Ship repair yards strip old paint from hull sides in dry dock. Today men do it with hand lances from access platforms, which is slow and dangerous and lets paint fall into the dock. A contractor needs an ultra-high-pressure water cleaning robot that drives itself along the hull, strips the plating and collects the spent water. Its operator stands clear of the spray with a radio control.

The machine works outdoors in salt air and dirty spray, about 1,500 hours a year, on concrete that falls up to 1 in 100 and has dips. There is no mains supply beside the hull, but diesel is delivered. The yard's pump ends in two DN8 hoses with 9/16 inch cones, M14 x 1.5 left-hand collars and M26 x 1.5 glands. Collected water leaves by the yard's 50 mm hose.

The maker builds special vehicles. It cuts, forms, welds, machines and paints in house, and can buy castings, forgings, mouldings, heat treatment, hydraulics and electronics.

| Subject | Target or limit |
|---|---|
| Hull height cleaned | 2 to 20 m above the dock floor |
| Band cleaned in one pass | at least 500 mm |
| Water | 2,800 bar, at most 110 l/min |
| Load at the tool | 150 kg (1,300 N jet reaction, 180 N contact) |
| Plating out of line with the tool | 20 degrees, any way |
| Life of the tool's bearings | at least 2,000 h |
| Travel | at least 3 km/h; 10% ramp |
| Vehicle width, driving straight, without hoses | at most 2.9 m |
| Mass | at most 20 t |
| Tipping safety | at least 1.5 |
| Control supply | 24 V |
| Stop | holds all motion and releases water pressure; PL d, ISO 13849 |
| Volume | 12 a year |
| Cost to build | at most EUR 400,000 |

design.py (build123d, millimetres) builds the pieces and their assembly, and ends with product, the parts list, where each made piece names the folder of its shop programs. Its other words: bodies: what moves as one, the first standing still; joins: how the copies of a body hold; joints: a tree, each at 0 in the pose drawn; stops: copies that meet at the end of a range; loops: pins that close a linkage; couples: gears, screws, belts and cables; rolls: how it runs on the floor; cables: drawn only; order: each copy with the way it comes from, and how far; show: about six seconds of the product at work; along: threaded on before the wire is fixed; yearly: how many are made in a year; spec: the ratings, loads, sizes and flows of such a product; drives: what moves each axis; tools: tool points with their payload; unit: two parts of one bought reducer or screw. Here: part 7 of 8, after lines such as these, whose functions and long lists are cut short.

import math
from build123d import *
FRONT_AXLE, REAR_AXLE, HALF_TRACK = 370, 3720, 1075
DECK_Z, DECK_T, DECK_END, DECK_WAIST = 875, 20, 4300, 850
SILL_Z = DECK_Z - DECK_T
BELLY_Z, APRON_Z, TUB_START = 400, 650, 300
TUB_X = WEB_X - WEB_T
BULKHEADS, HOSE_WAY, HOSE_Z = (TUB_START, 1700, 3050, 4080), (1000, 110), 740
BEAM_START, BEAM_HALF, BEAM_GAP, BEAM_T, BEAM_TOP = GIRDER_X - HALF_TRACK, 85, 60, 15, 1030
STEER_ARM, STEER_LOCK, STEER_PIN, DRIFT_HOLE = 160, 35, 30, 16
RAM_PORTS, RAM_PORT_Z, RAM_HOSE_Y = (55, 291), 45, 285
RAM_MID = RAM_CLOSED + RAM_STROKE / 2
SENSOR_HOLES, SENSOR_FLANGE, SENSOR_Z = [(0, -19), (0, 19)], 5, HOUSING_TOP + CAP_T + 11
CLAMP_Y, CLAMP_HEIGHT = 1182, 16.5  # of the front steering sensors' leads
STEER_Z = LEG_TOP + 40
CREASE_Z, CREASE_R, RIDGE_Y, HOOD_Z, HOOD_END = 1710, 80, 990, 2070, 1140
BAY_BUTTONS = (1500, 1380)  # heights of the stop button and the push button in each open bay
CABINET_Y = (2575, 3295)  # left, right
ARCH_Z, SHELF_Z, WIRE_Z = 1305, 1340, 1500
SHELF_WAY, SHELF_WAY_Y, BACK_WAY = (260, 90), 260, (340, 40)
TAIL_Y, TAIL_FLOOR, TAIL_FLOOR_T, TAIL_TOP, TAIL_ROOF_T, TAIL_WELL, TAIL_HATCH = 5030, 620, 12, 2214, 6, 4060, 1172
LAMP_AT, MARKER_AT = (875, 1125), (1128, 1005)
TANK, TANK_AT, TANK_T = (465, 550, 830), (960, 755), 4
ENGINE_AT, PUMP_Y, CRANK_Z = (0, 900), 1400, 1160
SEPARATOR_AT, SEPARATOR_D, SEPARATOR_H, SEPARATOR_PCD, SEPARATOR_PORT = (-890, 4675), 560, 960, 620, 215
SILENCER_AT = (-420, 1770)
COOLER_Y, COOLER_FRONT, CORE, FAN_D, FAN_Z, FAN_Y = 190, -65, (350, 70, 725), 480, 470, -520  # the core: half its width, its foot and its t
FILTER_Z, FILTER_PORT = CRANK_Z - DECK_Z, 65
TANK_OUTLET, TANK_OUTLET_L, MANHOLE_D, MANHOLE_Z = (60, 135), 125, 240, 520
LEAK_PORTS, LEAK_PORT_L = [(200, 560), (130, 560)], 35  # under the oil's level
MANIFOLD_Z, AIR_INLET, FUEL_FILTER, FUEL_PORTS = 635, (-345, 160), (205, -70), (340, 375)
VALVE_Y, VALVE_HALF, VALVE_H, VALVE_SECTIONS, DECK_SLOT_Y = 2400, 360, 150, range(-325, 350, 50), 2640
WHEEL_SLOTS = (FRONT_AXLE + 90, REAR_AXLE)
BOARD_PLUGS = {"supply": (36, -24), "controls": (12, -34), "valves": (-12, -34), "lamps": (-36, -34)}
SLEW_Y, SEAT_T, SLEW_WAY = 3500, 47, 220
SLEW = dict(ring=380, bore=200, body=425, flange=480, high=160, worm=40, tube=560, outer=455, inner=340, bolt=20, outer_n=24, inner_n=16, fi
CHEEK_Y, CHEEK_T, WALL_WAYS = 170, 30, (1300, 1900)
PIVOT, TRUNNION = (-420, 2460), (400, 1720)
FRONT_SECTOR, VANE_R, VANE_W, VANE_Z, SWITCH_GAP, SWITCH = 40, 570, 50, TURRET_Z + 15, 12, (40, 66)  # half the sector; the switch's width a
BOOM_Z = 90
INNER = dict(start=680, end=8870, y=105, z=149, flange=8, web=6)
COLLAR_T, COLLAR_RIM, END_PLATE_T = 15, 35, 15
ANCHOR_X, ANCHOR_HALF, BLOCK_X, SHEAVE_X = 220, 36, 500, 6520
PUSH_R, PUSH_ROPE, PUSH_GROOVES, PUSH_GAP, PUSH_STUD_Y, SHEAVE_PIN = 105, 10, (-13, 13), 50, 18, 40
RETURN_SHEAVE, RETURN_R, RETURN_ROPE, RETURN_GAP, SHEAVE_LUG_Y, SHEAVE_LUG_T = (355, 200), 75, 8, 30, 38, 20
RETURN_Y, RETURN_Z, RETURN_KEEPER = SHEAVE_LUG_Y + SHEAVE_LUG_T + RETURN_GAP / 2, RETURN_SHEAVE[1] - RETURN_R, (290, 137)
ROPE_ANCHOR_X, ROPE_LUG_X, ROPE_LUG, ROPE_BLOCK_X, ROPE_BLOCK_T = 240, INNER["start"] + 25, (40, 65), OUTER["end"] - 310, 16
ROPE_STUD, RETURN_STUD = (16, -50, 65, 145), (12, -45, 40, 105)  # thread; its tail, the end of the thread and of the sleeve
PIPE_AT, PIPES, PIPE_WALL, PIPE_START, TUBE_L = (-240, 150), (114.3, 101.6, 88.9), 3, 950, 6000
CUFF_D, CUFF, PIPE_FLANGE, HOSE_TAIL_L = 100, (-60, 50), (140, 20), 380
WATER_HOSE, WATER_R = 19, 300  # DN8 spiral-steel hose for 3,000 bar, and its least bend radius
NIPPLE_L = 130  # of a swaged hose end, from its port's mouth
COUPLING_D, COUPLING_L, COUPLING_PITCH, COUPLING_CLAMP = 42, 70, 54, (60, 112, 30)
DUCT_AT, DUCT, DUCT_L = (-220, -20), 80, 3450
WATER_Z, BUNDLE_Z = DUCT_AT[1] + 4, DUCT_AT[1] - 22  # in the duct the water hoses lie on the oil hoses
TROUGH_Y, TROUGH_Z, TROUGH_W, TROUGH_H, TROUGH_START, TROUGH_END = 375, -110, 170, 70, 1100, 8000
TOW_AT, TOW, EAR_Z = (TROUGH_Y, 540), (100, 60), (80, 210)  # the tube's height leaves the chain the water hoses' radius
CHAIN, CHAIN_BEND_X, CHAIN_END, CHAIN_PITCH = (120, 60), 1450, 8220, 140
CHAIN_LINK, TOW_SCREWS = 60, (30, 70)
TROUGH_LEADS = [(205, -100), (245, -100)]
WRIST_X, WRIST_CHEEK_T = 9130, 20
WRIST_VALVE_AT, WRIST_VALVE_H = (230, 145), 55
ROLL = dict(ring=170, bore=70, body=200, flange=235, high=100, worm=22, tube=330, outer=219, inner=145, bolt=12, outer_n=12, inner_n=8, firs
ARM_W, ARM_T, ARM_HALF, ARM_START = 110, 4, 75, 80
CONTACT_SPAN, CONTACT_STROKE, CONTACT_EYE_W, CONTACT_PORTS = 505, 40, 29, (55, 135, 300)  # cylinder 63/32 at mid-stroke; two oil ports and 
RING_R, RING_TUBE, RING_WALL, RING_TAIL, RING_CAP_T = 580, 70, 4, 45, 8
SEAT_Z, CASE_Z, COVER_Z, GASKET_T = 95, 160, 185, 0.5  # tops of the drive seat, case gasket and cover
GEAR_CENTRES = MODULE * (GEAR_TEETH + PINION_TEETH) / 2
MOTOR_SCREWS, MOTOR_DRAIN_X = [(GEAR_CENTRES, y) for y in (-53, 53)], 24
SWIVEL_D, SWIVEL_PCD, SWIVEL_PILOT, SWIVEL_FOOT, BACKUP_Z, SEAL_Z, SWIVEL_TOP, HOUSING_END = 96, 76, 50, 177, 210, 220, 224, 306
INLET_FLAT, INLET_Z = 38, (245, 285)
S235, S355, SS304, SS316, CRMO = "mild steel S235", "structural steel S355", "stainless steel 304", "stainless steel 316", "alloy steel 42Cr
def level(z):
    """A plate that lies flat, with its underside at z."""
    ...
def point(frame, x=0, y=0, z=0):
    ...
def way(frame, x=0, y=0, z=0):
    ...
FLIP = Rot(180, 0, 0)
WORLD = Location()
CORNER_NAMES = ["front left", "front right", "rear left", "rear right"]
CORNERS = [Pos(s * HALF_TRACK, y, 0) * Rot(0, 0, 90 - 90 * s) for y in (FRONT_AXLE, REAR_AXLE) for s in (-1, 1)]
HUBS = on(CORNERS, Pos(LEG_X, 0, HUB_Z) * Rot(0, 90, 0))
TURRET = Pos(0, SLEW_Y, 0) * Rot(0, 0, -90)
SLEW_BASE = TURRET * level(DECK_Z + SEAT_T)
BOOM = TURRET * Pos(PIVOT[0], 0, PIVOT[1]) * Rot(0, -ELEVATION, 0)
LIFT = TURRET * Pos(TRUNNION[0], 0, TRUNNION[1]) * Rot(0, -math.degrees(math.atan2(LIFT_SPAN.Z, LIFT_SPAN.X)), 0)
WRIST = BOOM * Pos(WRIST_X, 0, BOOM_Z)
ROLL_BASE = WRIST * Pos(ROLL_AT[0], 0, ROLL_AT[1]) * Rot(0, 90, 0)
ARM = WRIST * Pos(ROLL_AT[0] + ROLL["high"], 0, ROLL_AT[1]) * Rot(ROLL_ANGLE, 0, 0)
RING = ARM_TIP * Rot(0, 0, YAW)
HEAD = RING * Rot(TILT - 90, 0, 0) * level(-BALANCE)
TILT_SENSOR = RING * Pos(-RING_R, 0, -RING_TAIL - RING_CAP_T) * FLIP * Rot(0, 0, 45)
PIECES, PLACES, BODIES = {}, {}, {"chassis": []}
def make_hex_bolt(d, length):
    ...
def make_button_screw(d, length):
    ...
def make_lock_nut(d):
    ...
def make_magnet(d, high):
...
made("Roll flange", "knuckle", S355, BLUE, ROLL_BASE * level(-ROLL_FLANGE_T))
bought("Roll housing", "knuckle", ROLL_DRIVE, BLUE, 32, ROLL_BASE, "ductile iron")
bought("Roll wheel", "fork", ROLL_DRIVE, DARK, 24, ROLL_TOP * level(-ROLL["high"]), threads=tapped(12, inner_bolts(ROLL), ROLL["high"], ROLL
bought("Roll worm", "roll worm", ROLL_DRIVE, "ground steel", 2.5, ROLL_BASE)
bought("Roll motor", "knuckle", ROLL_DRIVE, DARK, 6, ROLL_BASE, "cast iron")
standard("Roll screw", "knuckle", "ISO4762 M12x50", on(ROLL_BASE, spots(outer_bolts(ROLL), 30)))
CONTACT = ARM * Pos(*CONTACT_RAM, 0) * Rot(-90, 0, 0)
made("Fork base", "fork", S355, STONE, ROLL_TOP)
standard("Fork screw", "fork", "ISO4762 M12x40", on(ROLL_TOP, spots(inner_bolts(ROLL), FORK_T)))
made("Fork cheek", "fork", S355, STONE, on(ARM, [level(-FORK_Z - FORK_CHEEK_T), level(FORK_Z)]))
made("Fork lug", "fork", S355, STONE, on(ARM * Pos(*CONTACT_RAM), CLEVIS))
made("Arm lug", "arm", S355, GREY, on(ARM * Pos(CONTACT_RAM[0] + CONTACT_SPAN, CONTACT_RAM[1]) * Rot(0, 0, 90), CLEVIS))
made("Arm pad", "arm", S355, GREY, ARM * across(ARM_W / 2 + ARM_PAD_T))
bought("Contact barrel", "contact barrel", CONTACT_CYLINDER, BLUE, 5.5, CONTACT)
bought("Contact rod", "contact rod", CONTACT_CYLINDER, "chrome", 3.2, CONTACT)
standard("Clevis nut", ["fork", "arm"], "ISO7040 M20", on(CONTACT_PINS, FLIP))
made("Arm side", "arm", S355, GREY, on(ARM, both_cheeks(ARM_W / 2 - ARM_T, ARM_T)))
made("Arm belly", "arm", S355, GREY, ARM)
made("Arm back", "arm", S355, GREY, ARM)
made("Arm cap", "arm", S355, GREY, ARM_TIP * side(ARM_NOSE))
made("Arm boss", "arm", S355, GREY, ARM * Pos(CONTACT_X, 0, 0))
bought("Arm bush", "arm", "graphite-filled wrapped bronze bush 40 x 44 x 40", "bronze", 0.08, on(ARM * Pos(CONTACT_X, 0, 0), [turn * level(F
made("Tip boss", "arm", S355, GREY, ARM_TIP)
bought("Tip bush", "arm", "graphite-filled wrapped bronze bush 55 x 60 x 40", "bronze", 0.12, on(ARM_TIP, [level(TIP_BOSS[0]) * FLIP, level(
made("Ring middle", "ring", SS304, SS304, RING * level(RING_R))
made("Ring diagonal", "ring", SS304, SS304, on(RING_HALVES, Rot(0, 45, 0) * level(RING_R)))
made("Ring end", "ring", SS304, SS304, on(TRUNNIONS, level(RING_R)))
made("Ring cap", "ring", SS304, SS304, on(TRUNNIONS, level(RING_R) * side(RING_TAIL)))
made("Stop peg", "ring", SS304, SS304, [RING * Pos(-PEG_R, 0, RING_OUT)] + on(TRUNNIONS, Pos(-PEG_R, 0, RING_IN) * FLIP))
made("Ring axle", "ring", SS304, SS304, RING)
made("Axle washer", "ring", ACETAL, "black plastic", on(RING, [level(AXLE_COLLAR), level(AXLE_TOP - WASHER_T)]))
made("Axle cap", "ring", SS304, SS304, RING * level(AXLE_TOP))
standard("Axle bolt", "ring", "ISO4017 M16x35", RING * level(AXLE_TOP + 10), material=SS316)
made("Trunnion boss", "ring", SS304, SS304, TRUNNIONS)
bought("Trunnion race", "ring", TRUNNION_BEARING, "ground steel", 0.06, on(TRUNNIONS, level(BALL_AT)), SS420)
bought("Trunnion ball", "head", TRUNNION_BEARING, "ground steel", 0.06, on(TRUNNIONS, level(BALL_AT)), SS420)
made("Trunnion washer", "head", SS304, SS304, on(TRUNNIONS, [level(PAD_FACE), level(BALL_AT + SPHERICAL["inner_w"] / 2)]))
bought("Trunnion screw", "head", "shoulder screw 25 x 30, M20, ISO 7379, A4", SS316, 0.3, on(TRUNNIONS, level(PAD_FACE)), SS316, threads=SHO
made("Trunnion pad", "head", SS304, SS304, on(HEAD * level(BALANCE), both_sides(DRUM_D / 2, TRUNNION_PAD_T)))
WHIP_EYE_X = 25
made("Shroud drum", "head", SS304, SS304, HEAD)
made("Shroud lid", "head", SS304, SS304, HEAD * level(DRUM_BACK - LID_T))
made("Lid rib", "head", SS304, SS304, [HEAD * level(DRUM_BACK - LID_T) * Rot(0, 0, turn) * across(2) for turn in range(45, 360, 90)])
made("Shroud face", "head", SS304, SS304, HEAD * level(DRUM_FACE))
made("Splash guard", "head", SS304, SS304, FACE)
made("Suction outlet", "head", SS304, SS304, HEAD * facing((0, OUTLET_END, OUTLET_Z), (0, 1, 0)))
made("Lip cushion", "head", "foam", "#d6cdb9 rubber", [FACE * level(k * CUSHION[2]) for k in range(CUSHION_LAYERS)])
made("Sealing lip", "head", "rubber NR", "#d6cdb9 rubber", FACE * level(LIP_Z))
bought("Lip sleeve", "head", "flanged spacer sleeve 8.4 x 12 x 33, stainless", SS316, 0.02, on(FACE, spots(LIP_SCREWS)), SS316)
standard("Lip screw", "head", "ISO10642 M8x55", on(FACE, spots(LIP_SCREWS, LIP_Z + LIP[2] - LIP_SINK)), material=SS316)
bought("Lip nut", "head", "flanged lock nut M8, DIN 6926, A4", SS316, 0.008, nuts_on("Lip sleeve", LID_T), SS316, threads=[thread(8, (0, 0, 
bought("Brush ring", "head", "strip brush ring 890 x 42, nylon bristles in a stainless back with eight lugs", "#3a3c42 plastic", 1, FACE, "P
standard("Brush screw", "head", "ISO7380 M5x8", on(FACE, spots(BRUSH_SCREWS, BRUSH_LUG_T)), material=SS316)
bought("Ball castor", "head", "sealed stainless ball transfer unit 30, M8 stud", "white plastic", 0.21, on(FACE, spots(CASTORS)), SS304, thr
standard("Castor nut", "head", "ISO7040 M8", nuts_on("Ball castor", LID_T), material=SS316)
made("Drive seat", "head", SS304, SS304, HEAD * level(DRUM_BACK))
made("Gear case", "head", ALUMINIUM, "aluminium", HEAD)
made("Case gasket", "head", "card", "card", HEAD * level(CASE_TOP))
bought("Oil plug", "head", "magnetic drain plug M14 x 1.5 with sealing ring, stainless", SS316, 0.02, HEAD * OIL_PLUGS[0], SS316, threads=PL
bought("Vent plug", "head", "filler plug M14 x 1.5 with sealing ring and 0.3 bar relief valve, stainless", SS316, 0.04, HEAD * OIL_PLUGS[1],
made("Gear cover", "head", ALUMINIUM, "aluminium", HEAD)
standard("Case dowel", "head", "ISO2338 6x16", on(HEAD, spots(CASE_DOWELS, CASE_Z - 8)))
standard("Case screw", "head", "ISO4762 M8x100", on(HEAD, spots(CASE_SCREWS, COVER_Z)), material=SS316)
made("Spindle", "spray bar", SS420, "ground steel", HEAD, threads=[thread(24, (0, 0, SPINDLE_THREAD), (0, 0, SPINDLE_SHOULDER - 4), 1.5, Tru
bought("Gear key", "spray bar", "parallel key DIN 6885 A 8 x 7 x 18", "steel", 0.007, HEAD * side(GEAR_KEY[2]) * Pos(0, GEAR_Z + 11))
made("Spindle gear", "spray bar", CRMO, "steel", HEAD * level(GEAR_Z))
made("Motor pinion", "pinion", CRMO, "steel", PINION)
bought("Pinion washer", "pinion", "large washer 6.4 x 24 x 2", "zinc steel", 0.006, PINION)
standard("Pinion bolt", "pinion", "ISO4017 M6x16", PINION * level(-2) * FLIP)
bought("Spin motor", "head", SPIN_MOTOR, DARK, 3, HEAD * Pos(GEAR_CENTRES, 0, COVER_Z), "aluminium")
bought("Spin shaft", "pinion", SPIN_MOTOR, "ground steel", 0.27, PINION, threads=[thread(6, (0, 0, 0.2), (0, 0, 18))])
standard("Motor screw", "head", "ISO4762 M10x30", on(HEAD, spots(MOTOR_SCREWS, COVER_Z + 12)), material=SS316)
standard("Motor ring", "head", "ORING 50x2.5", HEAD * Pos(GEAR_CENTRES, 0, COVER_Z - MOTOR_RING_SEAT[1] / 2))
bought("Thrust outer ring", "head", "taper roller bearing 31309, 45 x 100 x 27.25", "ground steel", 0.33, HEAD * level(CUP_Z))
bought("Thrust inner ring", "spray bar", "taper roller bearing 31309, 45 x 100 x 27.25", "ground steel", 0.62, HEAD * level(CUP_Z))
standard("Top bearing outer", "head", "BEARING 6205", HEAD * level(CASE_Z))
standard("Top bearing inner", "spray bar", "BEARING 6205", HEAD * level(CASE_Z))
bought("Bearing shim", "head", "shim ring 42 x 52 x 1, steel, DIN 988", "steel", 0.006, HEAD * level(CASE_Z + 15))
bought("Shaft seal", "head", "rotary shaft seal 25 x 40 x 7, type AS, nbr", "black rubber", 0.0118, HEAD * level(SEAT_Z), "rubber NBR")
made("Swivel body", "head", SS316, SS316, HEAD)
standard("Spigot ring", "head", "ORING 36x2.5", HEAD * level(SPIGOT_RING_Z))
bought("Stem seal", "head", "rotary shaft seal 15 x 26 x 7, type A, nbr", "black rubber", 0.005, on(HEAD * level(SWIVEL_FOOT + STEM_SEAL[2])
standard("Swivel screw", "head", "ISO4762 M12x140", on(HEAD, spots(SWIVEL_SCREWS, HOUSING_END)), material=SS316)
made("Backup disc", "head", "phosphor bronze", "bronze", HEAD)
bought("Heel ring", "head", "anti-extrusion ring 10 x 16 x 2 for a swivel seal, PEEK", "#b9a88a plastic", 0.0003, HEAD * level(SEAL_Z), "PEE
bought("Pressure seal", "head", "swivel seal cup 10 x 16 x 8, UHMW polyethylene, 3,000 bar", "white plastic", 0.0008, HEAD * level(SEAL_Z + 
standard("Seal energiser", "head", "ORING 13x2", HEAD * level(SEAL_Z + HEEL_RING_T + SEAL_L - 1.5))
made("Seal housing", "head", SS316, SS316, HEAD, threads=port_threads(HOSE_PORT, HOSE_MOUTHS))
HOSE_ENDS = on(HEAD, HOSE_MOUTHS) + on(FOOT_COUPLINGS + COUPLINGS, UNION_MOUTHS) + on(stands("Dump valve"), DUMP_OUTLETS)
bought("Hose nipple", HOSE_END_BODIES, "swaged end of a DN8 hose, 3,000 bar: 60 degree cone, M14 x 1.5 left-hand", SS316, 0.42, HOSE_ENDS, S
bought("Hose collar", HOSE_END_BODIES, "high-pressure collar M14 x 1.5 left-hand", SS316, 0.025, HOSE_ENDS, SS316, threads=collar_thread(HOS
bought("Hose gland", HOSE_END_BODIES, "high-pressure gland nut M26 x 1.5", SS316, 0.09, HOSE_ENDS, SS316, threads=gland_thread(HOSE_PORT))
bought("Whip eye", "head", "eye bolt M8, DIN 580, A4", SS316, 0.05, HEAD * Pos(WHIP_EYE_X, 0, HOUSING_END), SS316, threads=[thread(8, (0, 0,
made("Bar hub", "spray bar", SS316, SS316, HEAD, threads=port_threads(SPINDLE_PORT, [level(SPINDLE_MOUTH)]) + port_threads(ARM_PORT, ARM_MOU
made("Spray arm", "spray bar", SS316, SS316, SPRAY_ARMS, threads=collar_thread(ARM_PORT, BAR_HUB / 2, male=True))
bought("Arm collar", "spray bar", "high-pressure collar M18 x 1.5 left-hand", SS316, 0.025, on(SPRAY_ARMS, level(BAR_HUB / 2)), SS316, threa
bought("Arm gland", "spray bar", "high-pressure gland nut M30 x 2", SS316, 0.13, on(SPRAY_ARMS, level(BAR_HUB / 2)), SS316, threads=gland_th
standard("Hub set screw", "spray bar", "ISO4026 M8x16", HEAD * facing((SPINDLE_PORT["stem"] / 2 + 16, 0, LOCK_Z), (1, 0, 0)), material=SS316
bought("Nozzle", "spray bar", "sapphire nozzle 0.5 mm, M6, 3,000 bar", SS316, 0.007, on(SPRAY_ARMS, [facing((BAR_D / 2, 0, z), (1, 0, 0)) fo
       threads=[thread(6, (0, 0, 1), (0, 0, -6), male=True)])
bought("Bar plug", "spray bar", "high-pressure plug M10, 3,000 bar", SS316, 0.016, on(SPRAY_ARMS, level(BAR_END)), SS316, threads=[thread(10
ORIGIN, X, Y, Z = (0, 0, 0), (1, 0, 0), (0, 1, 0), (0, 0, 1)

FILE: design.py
# ---------------------------------------------------------------- hoses, ropes and wiring

# Supply: two 12 V 100 Ah batteries in series and the engine's 55 A alternator, 24 V. Leads of 8 mm have four cores, plus, minus and CAN, or six in the stop loops.
#   Battery rail, 200 A: starter, alternator and emergency lowering pump on 50 mm2. That pump runs while the push button in the right bay is held.
#   Relay board: 4 mm2, behind the 25 A fuse on the battery's post. It fuses three rails:
#   Control rail, fuse 5 A, takes 2.5 A: controller, radio receiver, safety relay and engine control. The controller feeds and reads by CAN the four steering sensors,
#     the four wheel speed sensors, the slew, pitch and roll encoders, two each of the boom's angle, length and lift pressure, the contact cylinder's stroke and force,
#     the head's tilt, the spray bar's speed, the water's pressure and the separator's level switch, which stops the blower and dumps the water.
#     The sector switch has its own four-core lead, to two of the controller's safe inputs.
#   Valve rail, fuse 10 A, takes 8.5 A, through the safety relay: valve block, wrist valve and dump valve, commanded by CAN.
#     The 10 mm lead to the wrist has six cores, for both rails and CAN, so a stop leaves the sensors alive.
#     The four stop buttons and the radio's stop contacts lie in series in both channels. Any of them cuts this rail and stops the engine:
#     the valves centre, the spring brakes and holding valves shut, and the water is dumped. Only the push button in the left bay resets it.
#   Lamp rail, fuse 5 A, takes 2.4 A, through the board's relay, which the controller works: work lamps, marker lamps and beacon.
# Oil, 125 l/min at 210 bar: each wheel, steering cylinder, the slew, lift, telescope, blower and drain pump has a section of the valve block;
#   one more feeds the wrist valve, for pitch, roll, contact and the spray bar. The middle hose to each wheel is its case drain.
#   Those drains, and that of the spray bar's motor (10 bore, under 2 bar at 1.5 l/min), meet in the block's leak-oil gallery, which has its own hose to the tank.
CABLES = []
BLACK, YELLOW, PALE = "black rubber", "#b99a3a rubber", "#d9d7d2 plastic"


def port(body, frame, at, heading):
    return [[body, point(frame, *at), way(frame, *heading)]]


def laid(body, frame, radius, *corners):
    """A fixed run: straight from corner to corner, with bends of this radius."""
    corners = [Vector(c) for c in corners]
    run = port(body, frame, corners[0], corners[1] - corners[0])
    for before, corner, after in zip(corners, corners[1:], corners[2:]):
        a, b = corner - before, after - corner
        room = min(a.length * (0.95 if before == corners[0] else 0.49), b.length * (0.95 if after == corners[-1] else 0.49))
        cut = min(radius * math.tan(math.radians(a.get_angle(b)) / 2), room)
        run += port(body, frame, corner - a.normalized() * cut, a) + port(body, frame, corner + b.normalized() * cut, b)
    return run + port(body, frame, corners[-1], corners[-1] - corners[-2])


def fixed(radius, *corners):
    return laid("chassis", WORLD, radius, *corners)


def hung(body, frame, *points):
    """A free loop through these points."""
    return [[body, point(frame, *p), None] for p in points]


def smoothed(run):
    toward = lambda a, b: (Vector(run[b][1]) - Vector(run[a][1])).normalized()
    return [[body, at, heading or way(WORLD, *(toward(k - 1, k) + toward(k, k + 1)))] for k, (body, at, heading) in enumerate(run)]


def strand(run, distance, angle):
    """One line of a bundle: it keeps this distance from the run without twisting round it."""
    before = Vector(run[0][2])
    aside, line = Plane(ORIGIN, z_dir=before).x_dir.rotate(Axis(ORIGIN, before), angle) * distance, []
    for body, at, heading in smoothed(run):
        middle, before = (before + Vector(heading)).normalized(), Vector(heading)
        aside -= middle * (2 * aside.dot(middle))
        line += port(body, WORLD, Vector(at) + aside, heading)
    return line


def cable(d, run, finish=BLACK):
    CABLES.append({"d": d, "finish": finish, "through": smoothed(run)})


def lead(*corners, d=8, finish=BLACK):
    cable(d, fixed(4 * d, *corners), finish)


def from_valves(section, shift, *corners):
    """Out of a section of the valve block, down through the deck and along the tub; shift keeps its hoses apart."""
    x, top, ahead = VALVE_SECTIONS[section], DECK_Z + VALVE_H, math.copysign(1, corners[0][1] - DECK_SLOT_Y)
    return fixed(75, (x, VALVE_Y - shift, top), (x, VALVE_Y - shift, top + 110 + shift), (x, DECK_SLOT_Y + shift, top + 110 + shift), (x, DECK_SLOT_Y + shift, HOSE_Z + ahead * shift), *corners)


def to_slew(section, shift, x):
    return from_valves(section, shift, (x, SLEW_Y - shift, HOSE_Z + shift), (x, SLEW_Y - shift, DECK_Z))


for corner, frame, hub, wheel, steering in zip(CORNER_NAMES, CORNERS, HUBS, (0, 13, 3, 10), (1, 12, 2, 11)):
    s, axle = math.copysign(1, frame.position.X), frame.position.Y
    ahead, slot = (-1, WHEEL_SLOTS[0]) if axle < VALVE_Y else (1, WHEEL_SLOTS[1])
    for d, shift in ((24, -35), (14, 0), (24, 35)):
        x, y = VALVE_SECTIONS[wheel], slot - ahead * shift
        cable(d, from_valves(wheel, shift, (x, y, HOSE_Z + ahead * shift), (x, y, BELLY_Z)) + hung("chassis", WORLD, (s * 470, axle - 70 - ahead * shift, 255))
              + port(f"{corner} leg", hub, (0, -s * ahead * shift, -150 if shift else -135), Z))
    for at, shift in zip(RAM_PORTS, (-10, 10)):
        y, z, x = axle + s * (RAM_HOSE_Y + shift - 10), HOSE_Z + ahead * shift, s * (HALF_TRACK - RAM_MID + at)
        cable(16, from_valves(steering, shift, (VALVE_SECTIONS[steering], y, z), (s * 400, y, z), (s * 520, y, STEER_Z - 10), (x - s * 70, y, STEER_Z - 10))
              + port(f"{corner} barrel", frame, (at - RAM_MID, STEER_ARM + RAM_PORT_Z, STEER_Z), (0, -1, 0)))

TO_BOOM_FOOT = [(0, 0, CHEEK_FOOT), (0, 0, WALL_WAYS[0]), (-310, 0, WALL_WAYS[0]), (-310, 0, WALL_WAYS[1]), (-520, 0, WALL_WAYS[1])]

for shift in (-12, 12):
    x, slew_port = VALVE_SECTIONS[8], point(SLEW_BASE, worm_at(SLEW)[0] + 0.7 * SLEW["motor"], SLEW["tube"] / 2 + 90 + shift, worm_at(SLEW)[1])
    lead((x, VALVE_Y - shift, DECK_Z + VALVE_H), (x, VALVE_Y - shift, 1230), (slew_port[0], 2780, 1230), (slew_port[0], 2780, slew_port[2]), slew_port, d=19)
    cable(19, to_slew(5, shift, -70) + laid("turret", TURRET * Pos(shift, 0, 0), 150, (0, -70, CHEEK_FOOT), (0, -135, 1350), (0, -135, 1700))
          + port("lift barrel", LIFT, (180 - 2 * shift, -25, 140), (0, 0, -1)))
    cable(19, to_slew(6, shift, -40) + laid("turret", TURRET * Pos(shift, -40, shift), 75, *TO_BOOM_FOOT) + hung("turret", TURRET, (-740, 2 * shift, 2130))
          + laid("outer boom", BOOM * Pos(0, 2 * shift, BOOM_Z), 75, (-140, 0, 70), (ANCHOR_X - 70, 0, 70), (ANCHOR_X - 35, 0, 35)))
    x, z = VALVE_SECTIONS[4], HOSE_Z + shift
    cable(19, from_valves(4, shift, (x, 4480 + shift, z), (-600, 4480 + shift, z), (-760, 4480 + shift, 830), (-895, 4480 + shift, 830)))
    x = VALVE_SECTIONS[9]
    cable(22, from_valves(9, shift, (x, 4400, z), (680 + 2 * shift, 4400, z), (680 + 2 * shift, 4480, 910), (680 + 2 * shift, 4615, 910)))

# The boom's bundle of oil hoses and wiring: up the duct, across to the chain, whose bend travels with the middle section, and out of the tow tube
CHAIN_Z, CHAIN_BACK, DUCT_END = CHAIN_FLOOR + CHAIN[1] / 2, CHAIN_BEND_X - (CHAIN_TOP - CHAIN_FLOOR - CHAIN[1]) / 2, PIPE_START + 2 * DUCT_L
BUNDLE_Y = TROUGH_Y - 22


def round_chain(y):
    return laid("middle boom", BOOM, WATER_R, (CHAIN_BEND_X + 20, y, CHAIN_Z), (CHAIN_BACK, y, CHAIN_Z), (CHAIN_BACK, y, TOW_AT[1]), (CHAIN_BEND_X + 20, y, TOW_AT[1]))


BUNDLE = (port("chassis", WORLD, (50, SLEW_Y, DECK_Z), Z) + laid("turret", TURRET, 150, (0, 50, CHEEK_FOOT), (0, 130, 1350), (-130, 130, 1750), (-150, 130, 2100))
          + hung("outer boom", BOOM, (30, 20, -200), (450, -170, -165))
          + laid("outer boom", BOOM, 100, (PIPE_START - 60, DUCT_AT[0], BUNDLE_Z), (DUCT_END + 40, DUCT_AT[0], BUNDLE_Z), (DUCT_END + 170, -186, -155), (8170, 40, -155), (8260, 200, -155))
          + hung("outer boom", BOOM, (8325, 310, -120)) + port("outer boom", BOOM, (CHAIN_END + 10, BUNDLE_Y, CHAIN_Z), (-1, 0, 0))
          + round_chain(BUNDLE_Y) + laid("inner boom", BOOM * Pos(0, BUNDLE_Y, TOW_AT[1] - 3), 0, (TOW_START - CHAIN_LINK, 0, 0), (INNER["end"] + 2 * END_PLATE_T, 0, 0)))
VALVE_FACE = WRIST * Pos(INNER["end"] + END_PLATE_T + WRIST_VALVE_H / 2 - WRIST_X, WRIST_VALVE_AT[0], WRIST_VALVE_AT[1] - BOOM_Z)
WHIPS = ([(330, 600, 310), (640, 920, 20), (1030, 1080, -210), (1400, 820, -400), (1680, 330, -380)],
         [(310, 620, 350), (520, 1140, 30), (990, 1450, 30), (1470, 1240, -120), (1670, 420, -310)])  # they run straight into their ports, at no less than their least radius
CROSSING = BOOM * Pos(8110, 91, -96) * Rot(0, 20, 0)  # the water hoses pass under the belly in one sloping half turn
SLEW_LOOP_AT = (460, 4640)
UNION_END = COUPLING_L / 2 + NIPPLE_L


def water_run(k):
    """From the coupling at the boom's foot to that on its end plate."""
    r = WATER_R + 22 * k
    near, far, inward = 91 - r, 91 + r, (1 - 2 * k) * (COUPLING_PITCH - WATER_HOSE - 1) / 2
    return (port("outer boom", FOOT_COUPLINGS[k], (0, 0, UNION_END), Z) + laid("outer boom", BOOM, 0, (PIPE_START + 400, near, WATER_Z), (DUCT_END - 50, near, WATER_Z))
            + [p for turn in range(-90, 91, 45) for p in port("outer boom", CROSSING * Rot(0, 0, turn), (r, 0, 0), Y)]
            + port("outer boom", BOOM, (TROUGH_END, far, CHAIN_Z), (-1, 0, 0)) + round_chain(far)
            + port("inner boom", BOOM, (TOW_START - CHAIN_LINK, far - 2, TOW_AT[1]), X)
            + laid("inner boom", COUPLINGS[k] * level(-UNION_END), WATER_R, (0, inward, -152), (0, inward, -112), (0, 0, -38), ORIGIN))


def slew_loop(radius, mouth, aside, wide, z, *end):
    """From a mouth at the boom's foot down into a loop on the tail's roof, which unrolls as the boom slews, so that nothing is twisted."""
    (x, y), near = SLEW_LOOP_AT, mouth * level(120)
    knee = point(near * level((BOOM.inverse() * near).position.X - 250))
    knee[0] -= aside
    run = fixed(radius, point(mouth), point(near), knee, (knee[0], y - wide, z), (x + wide, y - wide, z), (x + wide, y + wide, z), *end)
    run = [p for k, p in enumerate(run) if not k or p[1] != run[k - 1][1]]
    return [["outer boom" if at[2] > PIVOT[1] + 100 else "turret" if at[1] < DECK_END else body, at, heading] for body, at, heading in run]


def to_head(points):
    """A loop that hangs from the wrist to the head, and goes with the links beside it."""
    return hung("knuckle", WRIST, *points[:2]) + hung("arm", WRIST, *points[2:])


for k, s in enumerate((1, -1)):
    water, oil = water_run(k), strand(BUNDLE, 14.5, 180 * k)
    outlet = point(stands("Dump valve") * DUMP_OUTLETS[k], z=NIPPLE_L)
    wide = WATER_R + 40 - 21 * k
    down = [(outlet[0], SLEW_LOOP_AT[1] + wide, high) for high in (2235, 1600)]
    cable(WATER_HOSE, slew_loop(WATER_R + 5, FOOT_COUPLINGS[k] * FLIP * level(UNION_END), 44 - 27 * k, wide, down[0][2], *down, (*outlet[:2], 1100), outlet))
    cable(WATER_HOSE, water)
    cable(WATER_HOSE, port("inner boom", COUPLINGS[k], (0, 0, UNION_END), Z) + to_head(WHIPS[k]) + port("head", HOSE_ENDS[k], (0, 0, NIPPLE_L), (0, 0, -1)), YELLOW)
    cable(4, laid("head", HEAD, 20, (WHIP_EYE_X - 14, 0, HOUSING_END + 18), (-60, s * 25, HOUSING_END + 25), (-INLET_FLAT - NIPPLE_L + 10, s * 25, INLET_Z[k]),
                  (-INLET_FLAT - NIPPLE_L - 15, s * 11, INLET_Z[k])), SS304)  # whip check
    cable(19, from_valves(7, 12 * s, (*oil[0][1][:2], HOSE_Z + 12 * s), (*oil[0][1][:2], SILL_Z)) + oil
          + hung("inner boom", WRIST, (-110 + 12 * s, 395, 350), (-165 + 12 * s, 440, 160)) + port("inner boom", VALVE_FACE, (0, 80, -22 * s), (0, -1, 0)))
    cable(12, port("inner boom", VALVE_FACE, (0, 15 * s, 50), Z) + hung("inner boom", WRIST, (-135, 240 + 15 * s, 190)) + port("inner boom", ACTUATOR, (-22, -140, 145 + 15 * s), X))
LEAK_LINE = strand(BUNDLE, 13, 90)
cable(15, from_valves(7, -40, (*LEAK_LINE[0][1][:2], HOSE_Z - 40), (*LEAK_LINE[0][1][:2], SILL_Z)) + LEAK_LINE
      + hung("inner boom", WRIST, (-110, 370, 350), (-165, 410, 180)) + port("inner boom", VALVE_FACE, (0, 80, 0), (0, -1, 0)))


def from_wrist_valve(k):
    """The lines leave the wrist valve side by side and hang in a loop under the pitch axis, which pays out as the wrist pitches up."""
    return (port("inner boom", VALVE_FACE, (15, 14 * k - 65, -50), (0, 0, -1)) + hung("inner boom", WRIST, (-170, 200 + 14 * k, -360))
            + hung("knuckle", WRIST, (-20, 250 + 14 * k, -490), (150, 290 + 14 * k, -390), (330, 260 + 14 * k, -280)))


for k in (0, 1):
    cable(12, from_wrist_valve(k)[:-1] + port("knuckle", ROLL_BASE, (worm_at(ROLL)[0] + 50, ROLL["tube"] / 2 + 75 + 30 * k, worm_at(ROLL)[1] - 30), Z))
for k, (d, lane, x) in enumerate(zip((12, 12, 8), (2, 3, 9), CONTACT_PORTS)):  # a service loop, which pays out round the roll drive for half a turn either way
    loop = hung("fork", WRIST * Pos(0, 15 * k, 0), (560, 290, -260), (770, 300, -190), (880, 320, -70), (780, 340, 40), (630, 340, 10), (560 + x / 2, 310, -110))
    cable(d, from_wrist_valve(lane) + loop + port("contact barrel", CONTACT, (x, 0, 47), (0, 0, -1)))
for k, (y, points) in enumerate(((-22, [(560, 380, -280), (670, 580, -280), (880, 950, -300), (1220, 1000, -300), (1620, 650, -280), (2070, 400, -200)]),
                                 (22, [(600, 330, -270), (780, 370, -270), (1030, 510, -270), (1250, 740, -300), (1650, 590, -290), (2070, 370, -250)]))):
    cable(16, from_wrist_valve(4 + k) + to_head(points) + hung("head", HEAD, (20, y, 420)) + port("head", HEAD, (GEAR_CENTRES, y, COVER_Z + 130), (0, 0, -1)))
cable(15, from_wrist_valve(10) + to_head([(560, 430, -300), (680, 620, -310), (890, 970, -330), (1220, 1020, -330), (1620, 670, -310), (2080, 425, -225)]) + hung("head", HEAD, (40, 0, 445))
      + port("head", HEAD, (GEAR_CENTRES + MOTOR_DRAIN_X, 0, COVER_Z + 130), (0, 0, -1)))  # case drain
cable(12, from_wrist_valve(6) + to_head([(600, 420, -280), (850, 600, -300), (1390, 430, -280), (1920, 200, -250)]) + hung("head", HEAD, (30, 130, COVER_Z + 40))
      + port("head", HEAD, (GEAR_CENTRES, 42, COVER_Z + 40), (0, -1, 0)))  # speed pickup
cable(8, from_wrist_valve(7) + to_head([(640, 330, -270), (800, 330, -270), (1460, 100, -270)]) + port("ring", TILT_SENSOR, (-32, 0, 11), X), "white plastic")
cable(8, from_wrist_valve(8)[:-1] + port("knuckle", ROLL_BASE, (worm_at(ROLL)[0], ROLL["tube"] / 2 + 1.8 * ROLL["motor"], worm_at(ROLL)[1]), (0, -1, 0)))
cable(8, port("inner boom", VALVE_FACE, (0, 50, 50), Z) + hung("inner boom", WRIST, (-150, 310, 150)) + port("inner boom", ACTUATOR, (-83, -83, 215), (1, 1, 0)))
cable(14, port("arm", ARM, (1200, ARM_W / 2, 600), Y) + port("ring", RING, (-RING_R, RING_TUBE / 2, -30), (0, -1, -1)), "zinc steel")  # safety wire

# Suction: head, telescopic pipe, separator, blower; the loop on the roof lets the boom slew
cable(PIPES[2], laid("inner boom", CUFFS[1], 0, ORIGIN, (0, 0, CUFF[1])) + to_head([(150, -120, -230), (340, 250, -540), (730, 460, -580), (1320, 520, -680), (1900, 380, -900)])
      + hung("head", HEAD, (-190, 840, 110)) + laid("head", CUFFS[0], 0, (0, 0, CUFF[1]), ORIGIN), PALE)
cable(PIPES[2], slew_loop(270, CUFFS[2], 0, 276, 2266, (0, SLEW_LOOP_AT[1] + 276, 2266)) + laid("chassis", CUFFS[3], 0, (0, 0, 200), ORIGIN), PALE)
cable(PIPES[2], fixed(280, point(CUFFS[4]), point(CUFFS[4], z=585), point(CUFFS[5], z=260), point(CUFFS[5])), PALE)
lead(point(stands("Dump valve"), *DIFFUSER_END), (*DUMP_AT, TAIL_FLOOR + DIFFUSER_END[2]), (*DUMP_AT, TAIL_FLOOR + DUMP_PIPE[2]), d=42)  # dumped water falls to the dock under the tail
lead(point(SUMP, *SUMP_AT, DRAIN_STUB[1] - TAIL_ROOF_T), (DRAIN_AT[0], SEPARATOR_AT[1] + SUMP_AT[1], 1010), (DRAIN_AT[0], 4630, 1010), d=50, finish=PALE)
lead((DRAIN_AT[0], 4630, DRAIN_AT[1]), (DRAIN_AT[0], TAIL_Y + 40, DRAIN_AT[1]), d=50, finish=PALE)

# Ropes: as the cylinder pushes the middle section out, they move the inner one as far again. The nuts on the studs in the open foot tension all three.
# Either push rope alone breaks at 70 kN, seven times the weight that hangs on them.
for k, y in enumerate(PUSH_GROOVES):
    cable(PUSH_ROPE, port("outer boom", ROPE_SEATS[k], (0, 0, ROPE_STUD[3]), Z)
          + [p for turn in range(0, 181, 45) for p in port("middle boom", BOOM * Pos(SHEAVE_X, y, BOOM_Z) * Rot(0, turn, 0), (0, 0, PUSH_R), X)]
          + port("inner boom", ROPE_SEATS[2 + k], (0, 0, ROPE_STUD[3]), (0, 0, -1)), "zinc steel")
cable(RETURN_ROPE, port("outer boom", BOOM, (ROPE_BLOCK_X, RETURN_Y, ROPE_BUTTON_Z), (-1, 0, 0))
      + [p for turn in range(0, -181, -45) for p in port("middle boom", BOOM * Pos(RETURN_SHEAVE[0], RETURN_Y, RETURN_SHEAVE[1]) * Rot(0, turn, 0), (0, 0, RETURN_R), (-1, 0, 0))]
      + port("inner boom", RETURN_SEAT, (0, 0, RETURN_STUD[3]), (0, 0, -1)), "zinc steel")
for (x, y), eye, body in zip(DRAW_WIRES_AT, WIRE_EYES, ("middle boom", "inner boom")):
    cable(1.5, port("outer boom", BOOM, (x + 100, y, DRAW_WIRE_Z), X) + port(body, eye, (0, 0, 28), (0, 0, -1)), SS304)

# Power unit: oil, fuel, air, coolant and the lagged exhaust
FILLER_Y, FILLER_Z, PUMP_PORT_Y, VALVE_Z = TANK_AT[1] + 150, DECK_Z + TANK[2] + 25, PUMP_Y + 228, DECK_Z + 85
SUCTION = point(OIL_OUTLET, z=TANK_OUTLET_L)
lead(SUCTION, (395, *SUCTION[1:]), (395, PUMP_PORT_Y, CRANK_Z), (85, PUMP_PORT_Y, CRANK_Z), d=63)
PRESSURE_LINE, RETURN_LINE = ([point(stands(name), 0, y, FILTER_Z) for y in (-180, -FILTER_PORT, FILTER_PORT, 180)] for name in ("Pressure filter", "Return filter"))
lead((-85, PUMP_PORT_Y, CRANK_Z), (PRESSURE_LINE[0][0], PUMP_PORT_Y, CRANK_Z), PRESSURE_LINE[1], d=32)
lead(*PRESSURE_LINE[2:], (-520, VALVE_Y, VALVE_Z), (-VALVE_HALF, VALVE_Y, VALVE_Z), d=32)
lead((VALVE_HALF, VALVE_Y, VALVE_Z), (570, VALVE_Y, VALVE_Z), (570, 2000, 1300), (570, 1150, 1300), RETURN_LINE[3], RETURN_LINE[2], d=32)
lead(RETURN_LINE[1], RETURN_LINE[0], (570, COOLER_Y, 1300), (400, COOLER_Y, 1300), d=32)
lead((400, COOLER_Y, 1500), (540, COOLER_Y, 1500), (540, 700, FILLER_Z), (TANK_AT[0], 700, FILLER_Z), (TANK_AT[0], FILLER_Y - 35, FILLER_Z), d=32)
lead((400, 2140, 965), (400, 2190, 965), (440, 2250, 1000), (440, VALVE_Y - 45, 1000), (VALVE_HALF, VALVE_Y - 45, 1000), d=16)
lead((360, 2100, 965), (75, 2100, 965), (75, 1800, CRANK_Z), (75, PUMP_Y + 265, CRANK_Z), d=19)
lead((-340, VALVE_Y - 70, 915), (-340, 2150, 915), (-340, 1950, 1250), (0, 1800, 1250), point(PUMP, 0, 90, 240), d=12)  # load-sense signal

PUMP_DRAIN, GALLERY_DRAIN = (point(socket, z=LEAK_PORT_L) for socket in PLACES["Leak port"])  # neither passes filter or cooler
lead(point(PUMP, 0, 80, 65), (0, PUMP_Y + 65, PUMP_DRAIN[2]), (560, PUMP_Y + 65, PUMP_DRAIN[2]), (560, *PUMP_DRAIN[1:]), PUMP_DRAIN, d=28)
lead((300, VALVE_Y - 70, 915), (300, 2220, 915), (220, 2100, 1250), (300, 1700, 1490), (300, GALLERY_DRAIN[1], 1490), (560, *GALLERY_DRAIN[1:]), GALLERY_DRAIN, d=28)
for s, z in zip((-1, 1), FUEL_PORTS):  # fuel and its return run down the tank and over the deck, 450 or more from the exhaust, and nowhere above it
    y, cross, low, end = FILLER_Y + 8 * s, 500 - 8 * s, DECK_Z + 7, point(stands("Engine"), FUEL_FILTER[0] + 40, FUEL_FILTER[1], z)
    lead((35 - TANK_AT[0], y, FILLER_Z), (-698 + 8 * s, y, FILLER_Z), (-698 + 8 * s, y - 100, 1000), (-540, y - 100, 1000), (-420 - 10 * s, cross, low), (330 + 8 * s, cross, low),
         (330 + 8 * s, end[1] - 60, 1000), (310 + 8 * s, *end[1:]), end, d=12)
lead(point(stands("Air cleaner"), 0, -190, MANIFOLD_Z), (ON_DECK["Air cleaner"][0], ENGINE_AT[1] + AIR_INLET[1], DECK_Z + MANIFOLD_Z), point(stands("Engine"), *AIR_INLET, MANIFOLD_Z), d=63)  # a moulded elbow
lead((100, 560, 1520), (100, 470, 1520), (374, 400, 1570), (374, 250, 1570), d=32)
lead((-140, 550, 1100), (-140, 460, 1100), (-374, 400, 930), (-374, 250, 930), d=32)
lead((-250, 1200, 1510), (-250, 1500, 1510), (SILENCER_AT[0], SILENCER_AT[1] + 550, 1510), (SILENCER_AT[0], SILENCER_AT[1] + 550, HOOD_Z - 20), d=60, finish=SS304)


def socket(unit):
    """Below a control box's socket."""
    y, z, _, h = CONTROLS[unit]
    return on_wall(y, z) * Pos(0, -h / 2 - 35, 26)


def plug(name, x=0):
    """From a plug of the relay board out into the cabinet."""
    return [point(RELAYS * Pos(x, 0, 0), *BOARD_PLUGS[name], z) for z in (10, 120)]


def under_shelf(lane):
    """From the control cabinet down through its shelf and out onto the deck."""
    x, y = -1100 + 14 * lane, CABINET_Y[0] + SHELF_WAY_Y
    return [(x, y, SHELF_Z + 100), (x, y, 1100), (x, y + 170 - 14 * lane, WIRE_FLOOR), (-780, y + 170 - 14 * lane, WIRE_FLOOR)]


def from_controller(lane):
    return [point(socket("Controller"), 12 * lane - 66, y) for y in (0, -70)] + under_shelf(lane)


def from_safety_relay(lane):
    return [point(socket("Safety relay"), 30 - 10 * lane, y, z) for y, z in ((0, 0), (-50, 0), (-50, 130))]


def behind(button, x=0):
    return [(point(button)[0] + x, HOOD_END - y, point(button)[2]) for y in (47, 85)]


WIRE_FLOOR, POST_Z, SENSOR_PLUG = DECK_Z + 15, DECK_Z + 245, HALF_TRACK - 32
lead((1085, 1470, POST_Z), (1085, 1470, 1200), (1085, 1670, 1200), (1085, 1670, POST_Z), d=14)
for lane, (y, finish, s) in enumerate(((1470, "red rubber", -1), (1670, BLACK, 1))):
    post, z = [(825, y, POST_Z), (825, y, 1200 + 10 * s)], 1200 + 10 * s
    lead(*post, (350, 1350 + 10 * s, z), (350, 1100 + 20 * s, 1165), (270, 1100 + 20 * s, 1165), d=14, finish=finish)
    lead(*post, (400 + 20 * s, 2000, z), (400 + 20 * s, 2000, 1025), d=14, finish=finish)
    lead((300, 650 + 20 * s, 1355), (350, 650 + 20 * s, 1355), (350, 1000 + 20 * s, 1165), (270, 1000 + 20 * s, 1165), d=10, finish=finish)
    tap = post[::-1] if lane else [point(BATTERY_FUSE, -50, 0, high) for high in (88, 16)]
    lead(*plug("supply", 7.5 * lane), *under_shelf(lane), (740 + 10 * s, 2960, WIRE_FLOOR), (740 + 10 * s, 1950, WIRE_FLOOR), (740 + 10 * s, y, z), *tap, d=5, finish=finish)
lead(*plug("controls"), *[point(socket("Controller"), -30, y) for y in (-90, 0)])
lead(*[point(socket("Controller"), -18, y) for y in (0, -200)], *[point(socket("Radio receiver"), 20, y) for y in (-250, 0)])
lead(*[point(socket("Radio receiver"), 0, y, z) for y, z in ((0, 0), (-50, 0), (-50, 100))], point(ROOF_STUDS[0], z=-120), point(ROOF_STUDS[0], z=-22), d=5)
lead(*[point(socket("Radio receiver"), -20, y) for y in (0, -60)], (-1195, 3750, WIRE_Z), (-1195, 4100, WIRE_Z), (-1225, 4600, 1900), point(WHIP, z=-150), point(WHIP, z=-22), d=5)
lead(*plug("valves", 3.8), *from_safety_relay(0)[::-1])
lead(*from_safety_relay(1), *under_shelf(2), (-560, 2900, WIRE_FLOOR), (-560, VALVE_Y + 50, 920), (-VALVE_HALF, VALVE_Y + 50, 920))
lead(*from_controller(5), (-590, 2880, WIRE_FLOOR), (-590, VALVE_Y + 35, 905), (-VALVE_HALF, VALVE_Y + 35, 905))
lead(*from_controller(6), (-620, 2860, WIRE_FLOOR), (-620, 900, WIRE_FLOOR), (-400, 900, 1300), (-170, 900, 1300))  # engine control
SWITCH_PLUG = point(SECTOR_SWITCH, 0, SWITCH_TOP - SWITCH[1] - 14, SWITCH[0] / 2)
lead(*[point(socket("Controller"), 15, y) for y in (0, -70)], *under_shelf(9), (-660, 2950, WIRE_FLOOR),
     *[(-660, REAR_AXLE + y, z) for y, z in ((-190, WIRE_FLOOR), (-110, BEAM_TOP + 8), (110, BEAM_TOP + 8), (190, WIRE_FLOOR))], (-300, SWITCH_PLUG[1], WIRE_FLOOR), (*SWITCH_PLUG[:2], WIRE_FLOOR), SWITCH_PLUG)  # sector switch
(left_x, stop_z), (right_x, _) = STOPS_AT
lead(*from_safety_relay(2), (-1180, 3750, WIRE_Z), (-1180, 4100, WIRE_Z), (-1215, 4850, stop_z), (left_x - 5, TAIL_Y - 95, stop_z), (left_x - 5, TAIL_Y - 47, stop_z))
lead((left_x + 11, TAIL_Y - 38, stop_z), (right_x - 11, TAIL_Y - 38, stop_z))
lead(*from_safety_relay(3), *under_shelf(7), (-635, 2840, WIRE_FLOOR), (-635, 1055, WIRE_FLOOR), (-610, 1055, BAY_BUTTONS[1]), *behind(BAY_PUSHES[0], 5)[::-1])
lead(*behind(BAY_PUSHES[0], -5), *behind(BAY_STOPS[0], -5)[::-1])
lead(*behind(BAY_STOPS[0], 5), (-750, 1055, 1780), (750, 1055, 1780), *behind(BAY_STOPS[1])[::-1])
lead(*from_safety_relay(4), *under_shelf(8), (-620, 2820, 910), (-620, 930, 910), (-400, 930, 1300), (-170, 930, 1300))  # engine stop
lead(*from_safety_relay(5), *[point(socket("Radio receiver"), 30, y, z) for y, z in ((-80, 130), (-80, 0), (0, 0))])
lead(*from_safety_relay(6), *[point(socket("Controller"), 24, y, z) for y, z in ((-50, 160), (-50, 0), (0, 0))])
lead(*behind(BAY_PUSHES[1]), (500, 1055, BAY_BUTTONS[1]), (440, 1965, BAY_BUTTONS[1]), (440, 1965, 1025))  # to the emergency pump's contactor
lead(*plug("lamps"), *under_shelf(3), (-605, 2900, 910), (-605, 700, 910), (-605, 560, 1200), (-605, 90, 1200), (-LAMP_AT[0], 90, LAMP_AT[1]), (-LAMP_AT[0], 22, LAMP_AT[1]))
lead((-LAMP_AT[0], 22, LAMP_AT[1]), (-LAMP_AT[0], 70, LAMP_AT[1]), (-700, 70, 1200), (700, 70, 1200), (LAMP_AT[0], 70, LAMP_AT[1]), (LAMP_AT[0], 22, LAMP_AT[1]))
lead(*plug("lamps", 5), *under_shelf(4), (780, 2940, WIRE_FLOOR), (780, 3615, 1080), (950, 3615, 1080), (950, CABINET_Y[1] + SHELF_WAY_Y, 1250), (950, CABINET_Y[1] + SHELF_WAY_Y, 1500),
     point(ROOF_STUDS[1], z=-150), point(ROOF_STUDS[1], z=-22))
for s, front, rear in ((-1, 0, 2), (1, 1, 3)):
    junction = lambda y: [(s * VALVE_HALF, VALVE_Y + y, 1005), (s * 470, VALVE_Y + y, 1005)]
    lead((s * LAMP_AT[0], 22, LAMP_AT[1]), (s * LAMP_AT[0], 60, LAMP_AT[1]), (s * MARKER_AT[0], 60, MARKER_AT[1]), (s * MARKER_AT[0], 22, MARKER_AT[1]), d=6)
    lead(*junction(-25), *[(s * (TUB_X - CLAMP_HEIGHT), y, SENSOR_Z) for y in (2200, FRONT_AXLE)], (s * SENSOR_PLUG, FRONT_AXLE, SENSOR_Z))
    lead(*junction(20), (s * 630, 2800, 920), (s * 700, 3500, 920), (s * 780, 3600, SENSOR_Z), (s * 780, REAR_AXLE, SENSOR_Z), (s * SENSOR_PLUG, REAR_AXLE, SENSOR_Z))
    for k, y, slot in zip((front, rear), (35, 50), WHEEL_SLOTS):  # wheel speed
        run = fixed(40, *junction(y), (s * (400 + y), DECK_SLOT_Y, 1005), (s * (400 + y), DECK_SLOT_Y, HOSE_Z - 30), (s * 360, slot, HOSE_Z - 30), (s * 360, slot, BELLY_Z))
        cable(8, run + hung("chassis", WORLD, (s * 500, CORNERS[k].position.Y - 40, 290)) + port(f"{CORNER_NAMES[k]} leg", HUBS[k], (45, 0, -135), Z))
cable(8, from_valves(8, 40, (VALVE_SECTIONS[8] + 25, 4600, HOSE_Z + 40), (DUMP_X, 4780, 900), point(stands("Dump valve"), 0, -55, 280)))  # dump valve
cable(8, from_valves(4, 40, (VALVE_SECTIONS[4], 4620, HOSE_Z + 40), (-225, 4670, 1100), (-225, 4670, 2200), (-225, 4620, 2245), (-750, 4485, 2245), point(LEVEL_SWITCH, 70, 0, 45), point(LEVEL_SWITCH, 13, 0, 45)))
lead((VALVE_HALF, VALVE_Y + 60, 920), (560, VALVE_Y + 60, 920), *[point(SLEW_BASE, worm_at(SLEW)[0], y, worm_at(SLEW)[1]) for y in (560, SLEW["tube"] / 2 + 1.8 * SLEW["motor"])])
cable(10, from_valves(7, 40, (50, SLEW_Y - 50, HOSE_Z + 40)) + BUNDLE + hung("inner boom", WRIST, (-160, 345, 390), (-190, 450, 250), (-270, 520, 130))
      + port("inner boom", END_PLATE_BACK, WRIST_BOX_PLUGS[0], (-1, 0, 0)))
cable(10, port("inner boom", END_PLATE_BACK, WRIST_BOX_PLUGS[1], X) + hung("inner boom", WRIST, (-260, 520, 70), (-220, 460, 120), (-218, 350, 175))
      + port("inner boom", VALVE_FACE, (0, 70, 50), (0, 0, -1)))
for k, ((x, y), (sensor_x, sensor_y), lane) in enumerate(zip(INCLINOMETERS_AT, DRAW_WIRES_AT, TROUGH_LEADS)):  # the two channels of the boom's angle and length
    top, shift = OUTER_TOP + 11, Pos(0, 10 * k, 0)
    cable(8, from_valves(6, 40 + 10 * k, (10 * k, SLEW_Y - 40, HOSE_Z + 40), (10 * k, SLEW_Y - 40, DECK_Z)) + laid("turret", TURRET * shift, 75, *TO_BOOM_FOOT)
          + hung("turret", TURRET * shift, (-770, 50, 2250)) + hung("outer boom", BOOM, (-130, y, 250)) + laid("outer boom", BOOM, 0, (40, y, top), (x - 32, y, top)))
    cable(8, laid("outer boom", BOOM, 40, (x + 14, y, top), (1300 - 30 * k, y, top), (1300 - 30 * k, lane[0], top), (1300 - 30 * k, *lane), (7820 + 30 * k, *lane),
                  (7820 + 30 * k, lane[0], OUTER_TOP + 170), (7820 + 30 * k, sensor_y, OUTER_TOP + 170), (7820 + 30 * k, sensor_y, OUTER_TOP + 110)))
cable(8, to_slew(5, 40, -70) + laid("turret", TURRET * Pos(35, 0, 0), 150, (0, -70, CHEEK_FOOT), (0, -135, 1350), (0, -135, 1700))
      + port("lift barrel", LIFT, (135, 20, 140), (0, 0, -1)))  # pressure sensors


def placed(name, piece):
    return [place * piece for place in PLACES[name]]


if __name__ == "__main__":
    assembly = Compound(children=[
        *placed("Deck", make_deck()),  # Deck
        *placed("Chassis web", make_chassis_web()),  # Chassis web
        *placed("Belly plate", make_belly_plate()),  # Belly plate
        *placed("Bulkhead", make_bulkhead()),  # Bulkhead
        *placed("Front girder", make_front_girder()),  # Front girder
        *placed("Rear girder", make_rear_girder()),  # Rear girder
        *placed("Apron rib", make_apron_rib()),  # Apron rib
        *placed("Apron", make_apron()),  # Apron
        *placed("Ballast box", make_ballast_box()),  # Ballast box
        *placed("Ballast box end", make_ballast_box_end()),  # Ballast box end
        *placed("Counterweight", make_counterweight()),  # Counterweight
        *placed("Counterweight bolt", make_hex_bolt(20, 55)),  # Counterweight bolt
        *placed("Beam web", make_beam_web()),  # Beam web
        *placed("Beam cap", make_beam_cap()),  # Beam cap
        *placed("Kingpin housing", make_kingpin_housing()),  # Kingpin housing
        *placed("Steering lug", make_steering_lug()),  # Steering lug
        *placed("Steering boss", make_steering_boss()),  # Steering boss
        *placed("Steering pin", make_steering_pin()),  # Steering pin
        *placed("Pin retainer", make_pin_retainer()),  # Pin retainer
        *placed("Retainer screw", make_button_screw(8, 16)),  # Retainer screw
        *placed("Wheel leg", make_wheel_leg()),  # Wheel leg
        *placed("Kingpin", make_kingpin()),  # Kingpin
        *placed("Kingpin cup", make_kingpin_cup()),  # Kingpin cup
        *placed("Kingpin cone", make_kingpin_cone()),  # Kingpin cone
        *placed("Lower cup", make_lower_cup()),  # Lower cup
        *placed("Lower cone", make_lower_cone()),  # Lower cone
        *placed("Kingpin seal", make_kingpin_seal()),  # Kingpin seal
        *placed("Kingpin nut", make_kingpin_nut()),  # Kingpin nut
        *placed("Kingpin cap", make_kingpin_cap()),  # Kingpin cap
        *placed("Cap screw", make_hex_bolt(8, 20)),  # Cap screw
        *placed("Hub motor", make_hub_motor()),  # Hub motor
        *placed("Hub drum", make_hub_drum()),  # Hub drum
        *placed("Hub bolt", make_hex_bolt(16, 75)),  # Hub bolt
        *placed("Wheel", make_wheel()),  # Wheel
        *placed("Tyre", make_tyre()),  # Tyre
        *placed("Wheel bolt", make_hex_bolt(20, 40)),  # Wheel bolt
        *placed("Ram barrel", make_ram_barrel()),  # Ram barrel
        *placed("Ram rod", make_ram_rod()),  # Ram rod
        *placed("Ram screw", make_ram_screw()),  # Ram screw
        *placed("Sensor magnet", make_magnet(16, 14)),  # Sensor magnet
        *placed("Angle sensor", make_angle_sensor()),  # Angle sensor
        *placed("Hood frame", make_hood_frame()),  # Hood frame
        *placed("Hood tie", make_hood_tie()),  # Hood tie
        *placed("Louvre panel", make_louvre_panel()),  # Louvre panel
        *placed("Nose cover", make_nose_cover()),  # Nose cover
        *placed("Engine roof", make_engine_roof()),  # Engine roof
        *placed("Hood screw", make_button_screw(8, 12)),  # Hood screw
        *placed("Left wing", make_left_wing()),  # Left wing
        *placed("Right wing", make_right_wing()),  # Right wing
        *placed("Wing back", make_wing_back()),  # Wing back
        *placed("Wing side", make_wing_side()),  # Wing side
        *placed("Name plate", make_name_plate()),  # Name plate
        *placed("Left bay roof", make_left_bay_roof()),  # Left bay roof
        *placed("Right bay roof", make_right_bay_roof()),  # Right bay roof
        *placed("Hook rail", make_hook_rail()),  # Hook rail
        *placed("Lashing staple", make_lashing_staple()),  # Lashing staple
        *placed("Bay chock", make_bay_chock()),  # Bay chock
        *placed("Cable clamp", make_cable_clamp()),  # Cable clamp
        *placed("Hose hook", make_hose_hook()),  # Hose hook
        *placed("Work lamp", make_work_lamp()),  # Work lamp
        *placed("Work lamp lens", make_work_lamp_lens()),  # Work lamp lens
        *placed("Marker lamp", make_marker_lamp()),  # Marker lamp
        *placed("Rest shelf", make_rest_shelf()),  # Rest shelf
        *placed("Rest rib", make_rest_rib()),  # Rest rib
        *placed("Rest foot", make_rest_foot()),  # Rest foot
        *placed("Rest post", make_rest_post()),  # Rest post
        *placed("Rest gusset", make_rest_gusset()),  # Rest gusset
        *placed("Rest saddle", make_rest_saddle()),  # Rest saddle
        *placed("Rest pad", make_rest_pad()),  # Rest pad
        *placed("Rest shoe", make_rest_shoe()),  # Rest shoe
        *placed("Rest bolt", make_hex_bolt(12, 30)),  # Rest bolt
        *placed("Cabinet shell", make_cabinet_shell()),  # Cabinet shell
        *placed("Cabinet side", make_cabinet_side()),  # Cabinet side
        *placed("Cabinet wall", make_cabinet_wall()),  # Cabinet wall
        *placed("Cabinet back", make_cabinet_back()),  # Cabinet back
        *placed("Cabinet shelf", make_cabinet_shelf()),  # Cabinet shelf
        *placed("Long panel", make_long_panel()),  # Long panel
        *placed("Short panel", make_short_panel()),  # Short panel
        *placed("Panel screw", make_button_screw(5, 16)),  # Panel screw
        *placed("Panel lock nut", make_lock_nut(5)),  # Panel lock nut
        *placed("Shelf grommet", make_shelf_grommet()),  # Shelf grommet
        *placed("Back grommet", make_back_grommet()),  # Back grommet
        *placed("Stub aerial", make_stub_aerial()),  # Stub aerial
        *placed("Beacon", make_beacon()),  # Beacon
        *placed("Small hood door", make_small_hood_door()),  # Small hood door
        *placed("Large hood door", make_large_hood_door()),  # Large hood door
        *placed("Cabinet door", make_cabinet_door()),  # Cabinet door
        *placed("Cabinet lock door", make_cabinet_lock_door()),  # Cabinet lock door
        *placed("Hinge pin", make_hinge_pin()),  # Hinge pin
        *placed("Hinge socket", make_hinge_socket()),  # Hinge socket
        *placed("Door lock", make_door_lock()),  # Door lock
        *placed("Hood latch", make_hood_latch()),  # Hood latch
        *placed("Cabinet latch", make_cabinet_latch()),  # Cabinet latch
        *placed("Latch guide", make_latch_guide()),  # Latch guide
        *placed("Door tab", make_door_tab()),  # Door tab
        *placed("Tail floor", make_tail_floor()),  # Tail floor
        *placed("Tail roof", make_tail_roof()),  # Tail roof
        *placed("Left tail side", make_left_tail_side()),  # Left tail side
        *placed("Right tail side", make_right_tail_side()),  # Right tail side
        *placed("Tail front", make_tail_front()),  # Tail front
        *placed("Hose grommet", make_hose_grommet()),  # Hose grommet
        *placed("Tail return", make_tail_return()),  # Tail return
        *placed("Tail back", make_tail_back()),  # Tail back
        *placed("Separator shell", make_separator_shell()),  # Separator shell
        *placed("Separator flange", make_separator_flange()),  # Separator flange
        *placed("Separator gasket", make_separator_gasket()),  # Separator gasket
        *placed("Separator lid", make_separator_lid()),  # Separator lid
        *placed("Separator floor", make_separator_floor()),  # Separator floor
        *placed("Drain stub", make_drain_stub()),  # Drain stub
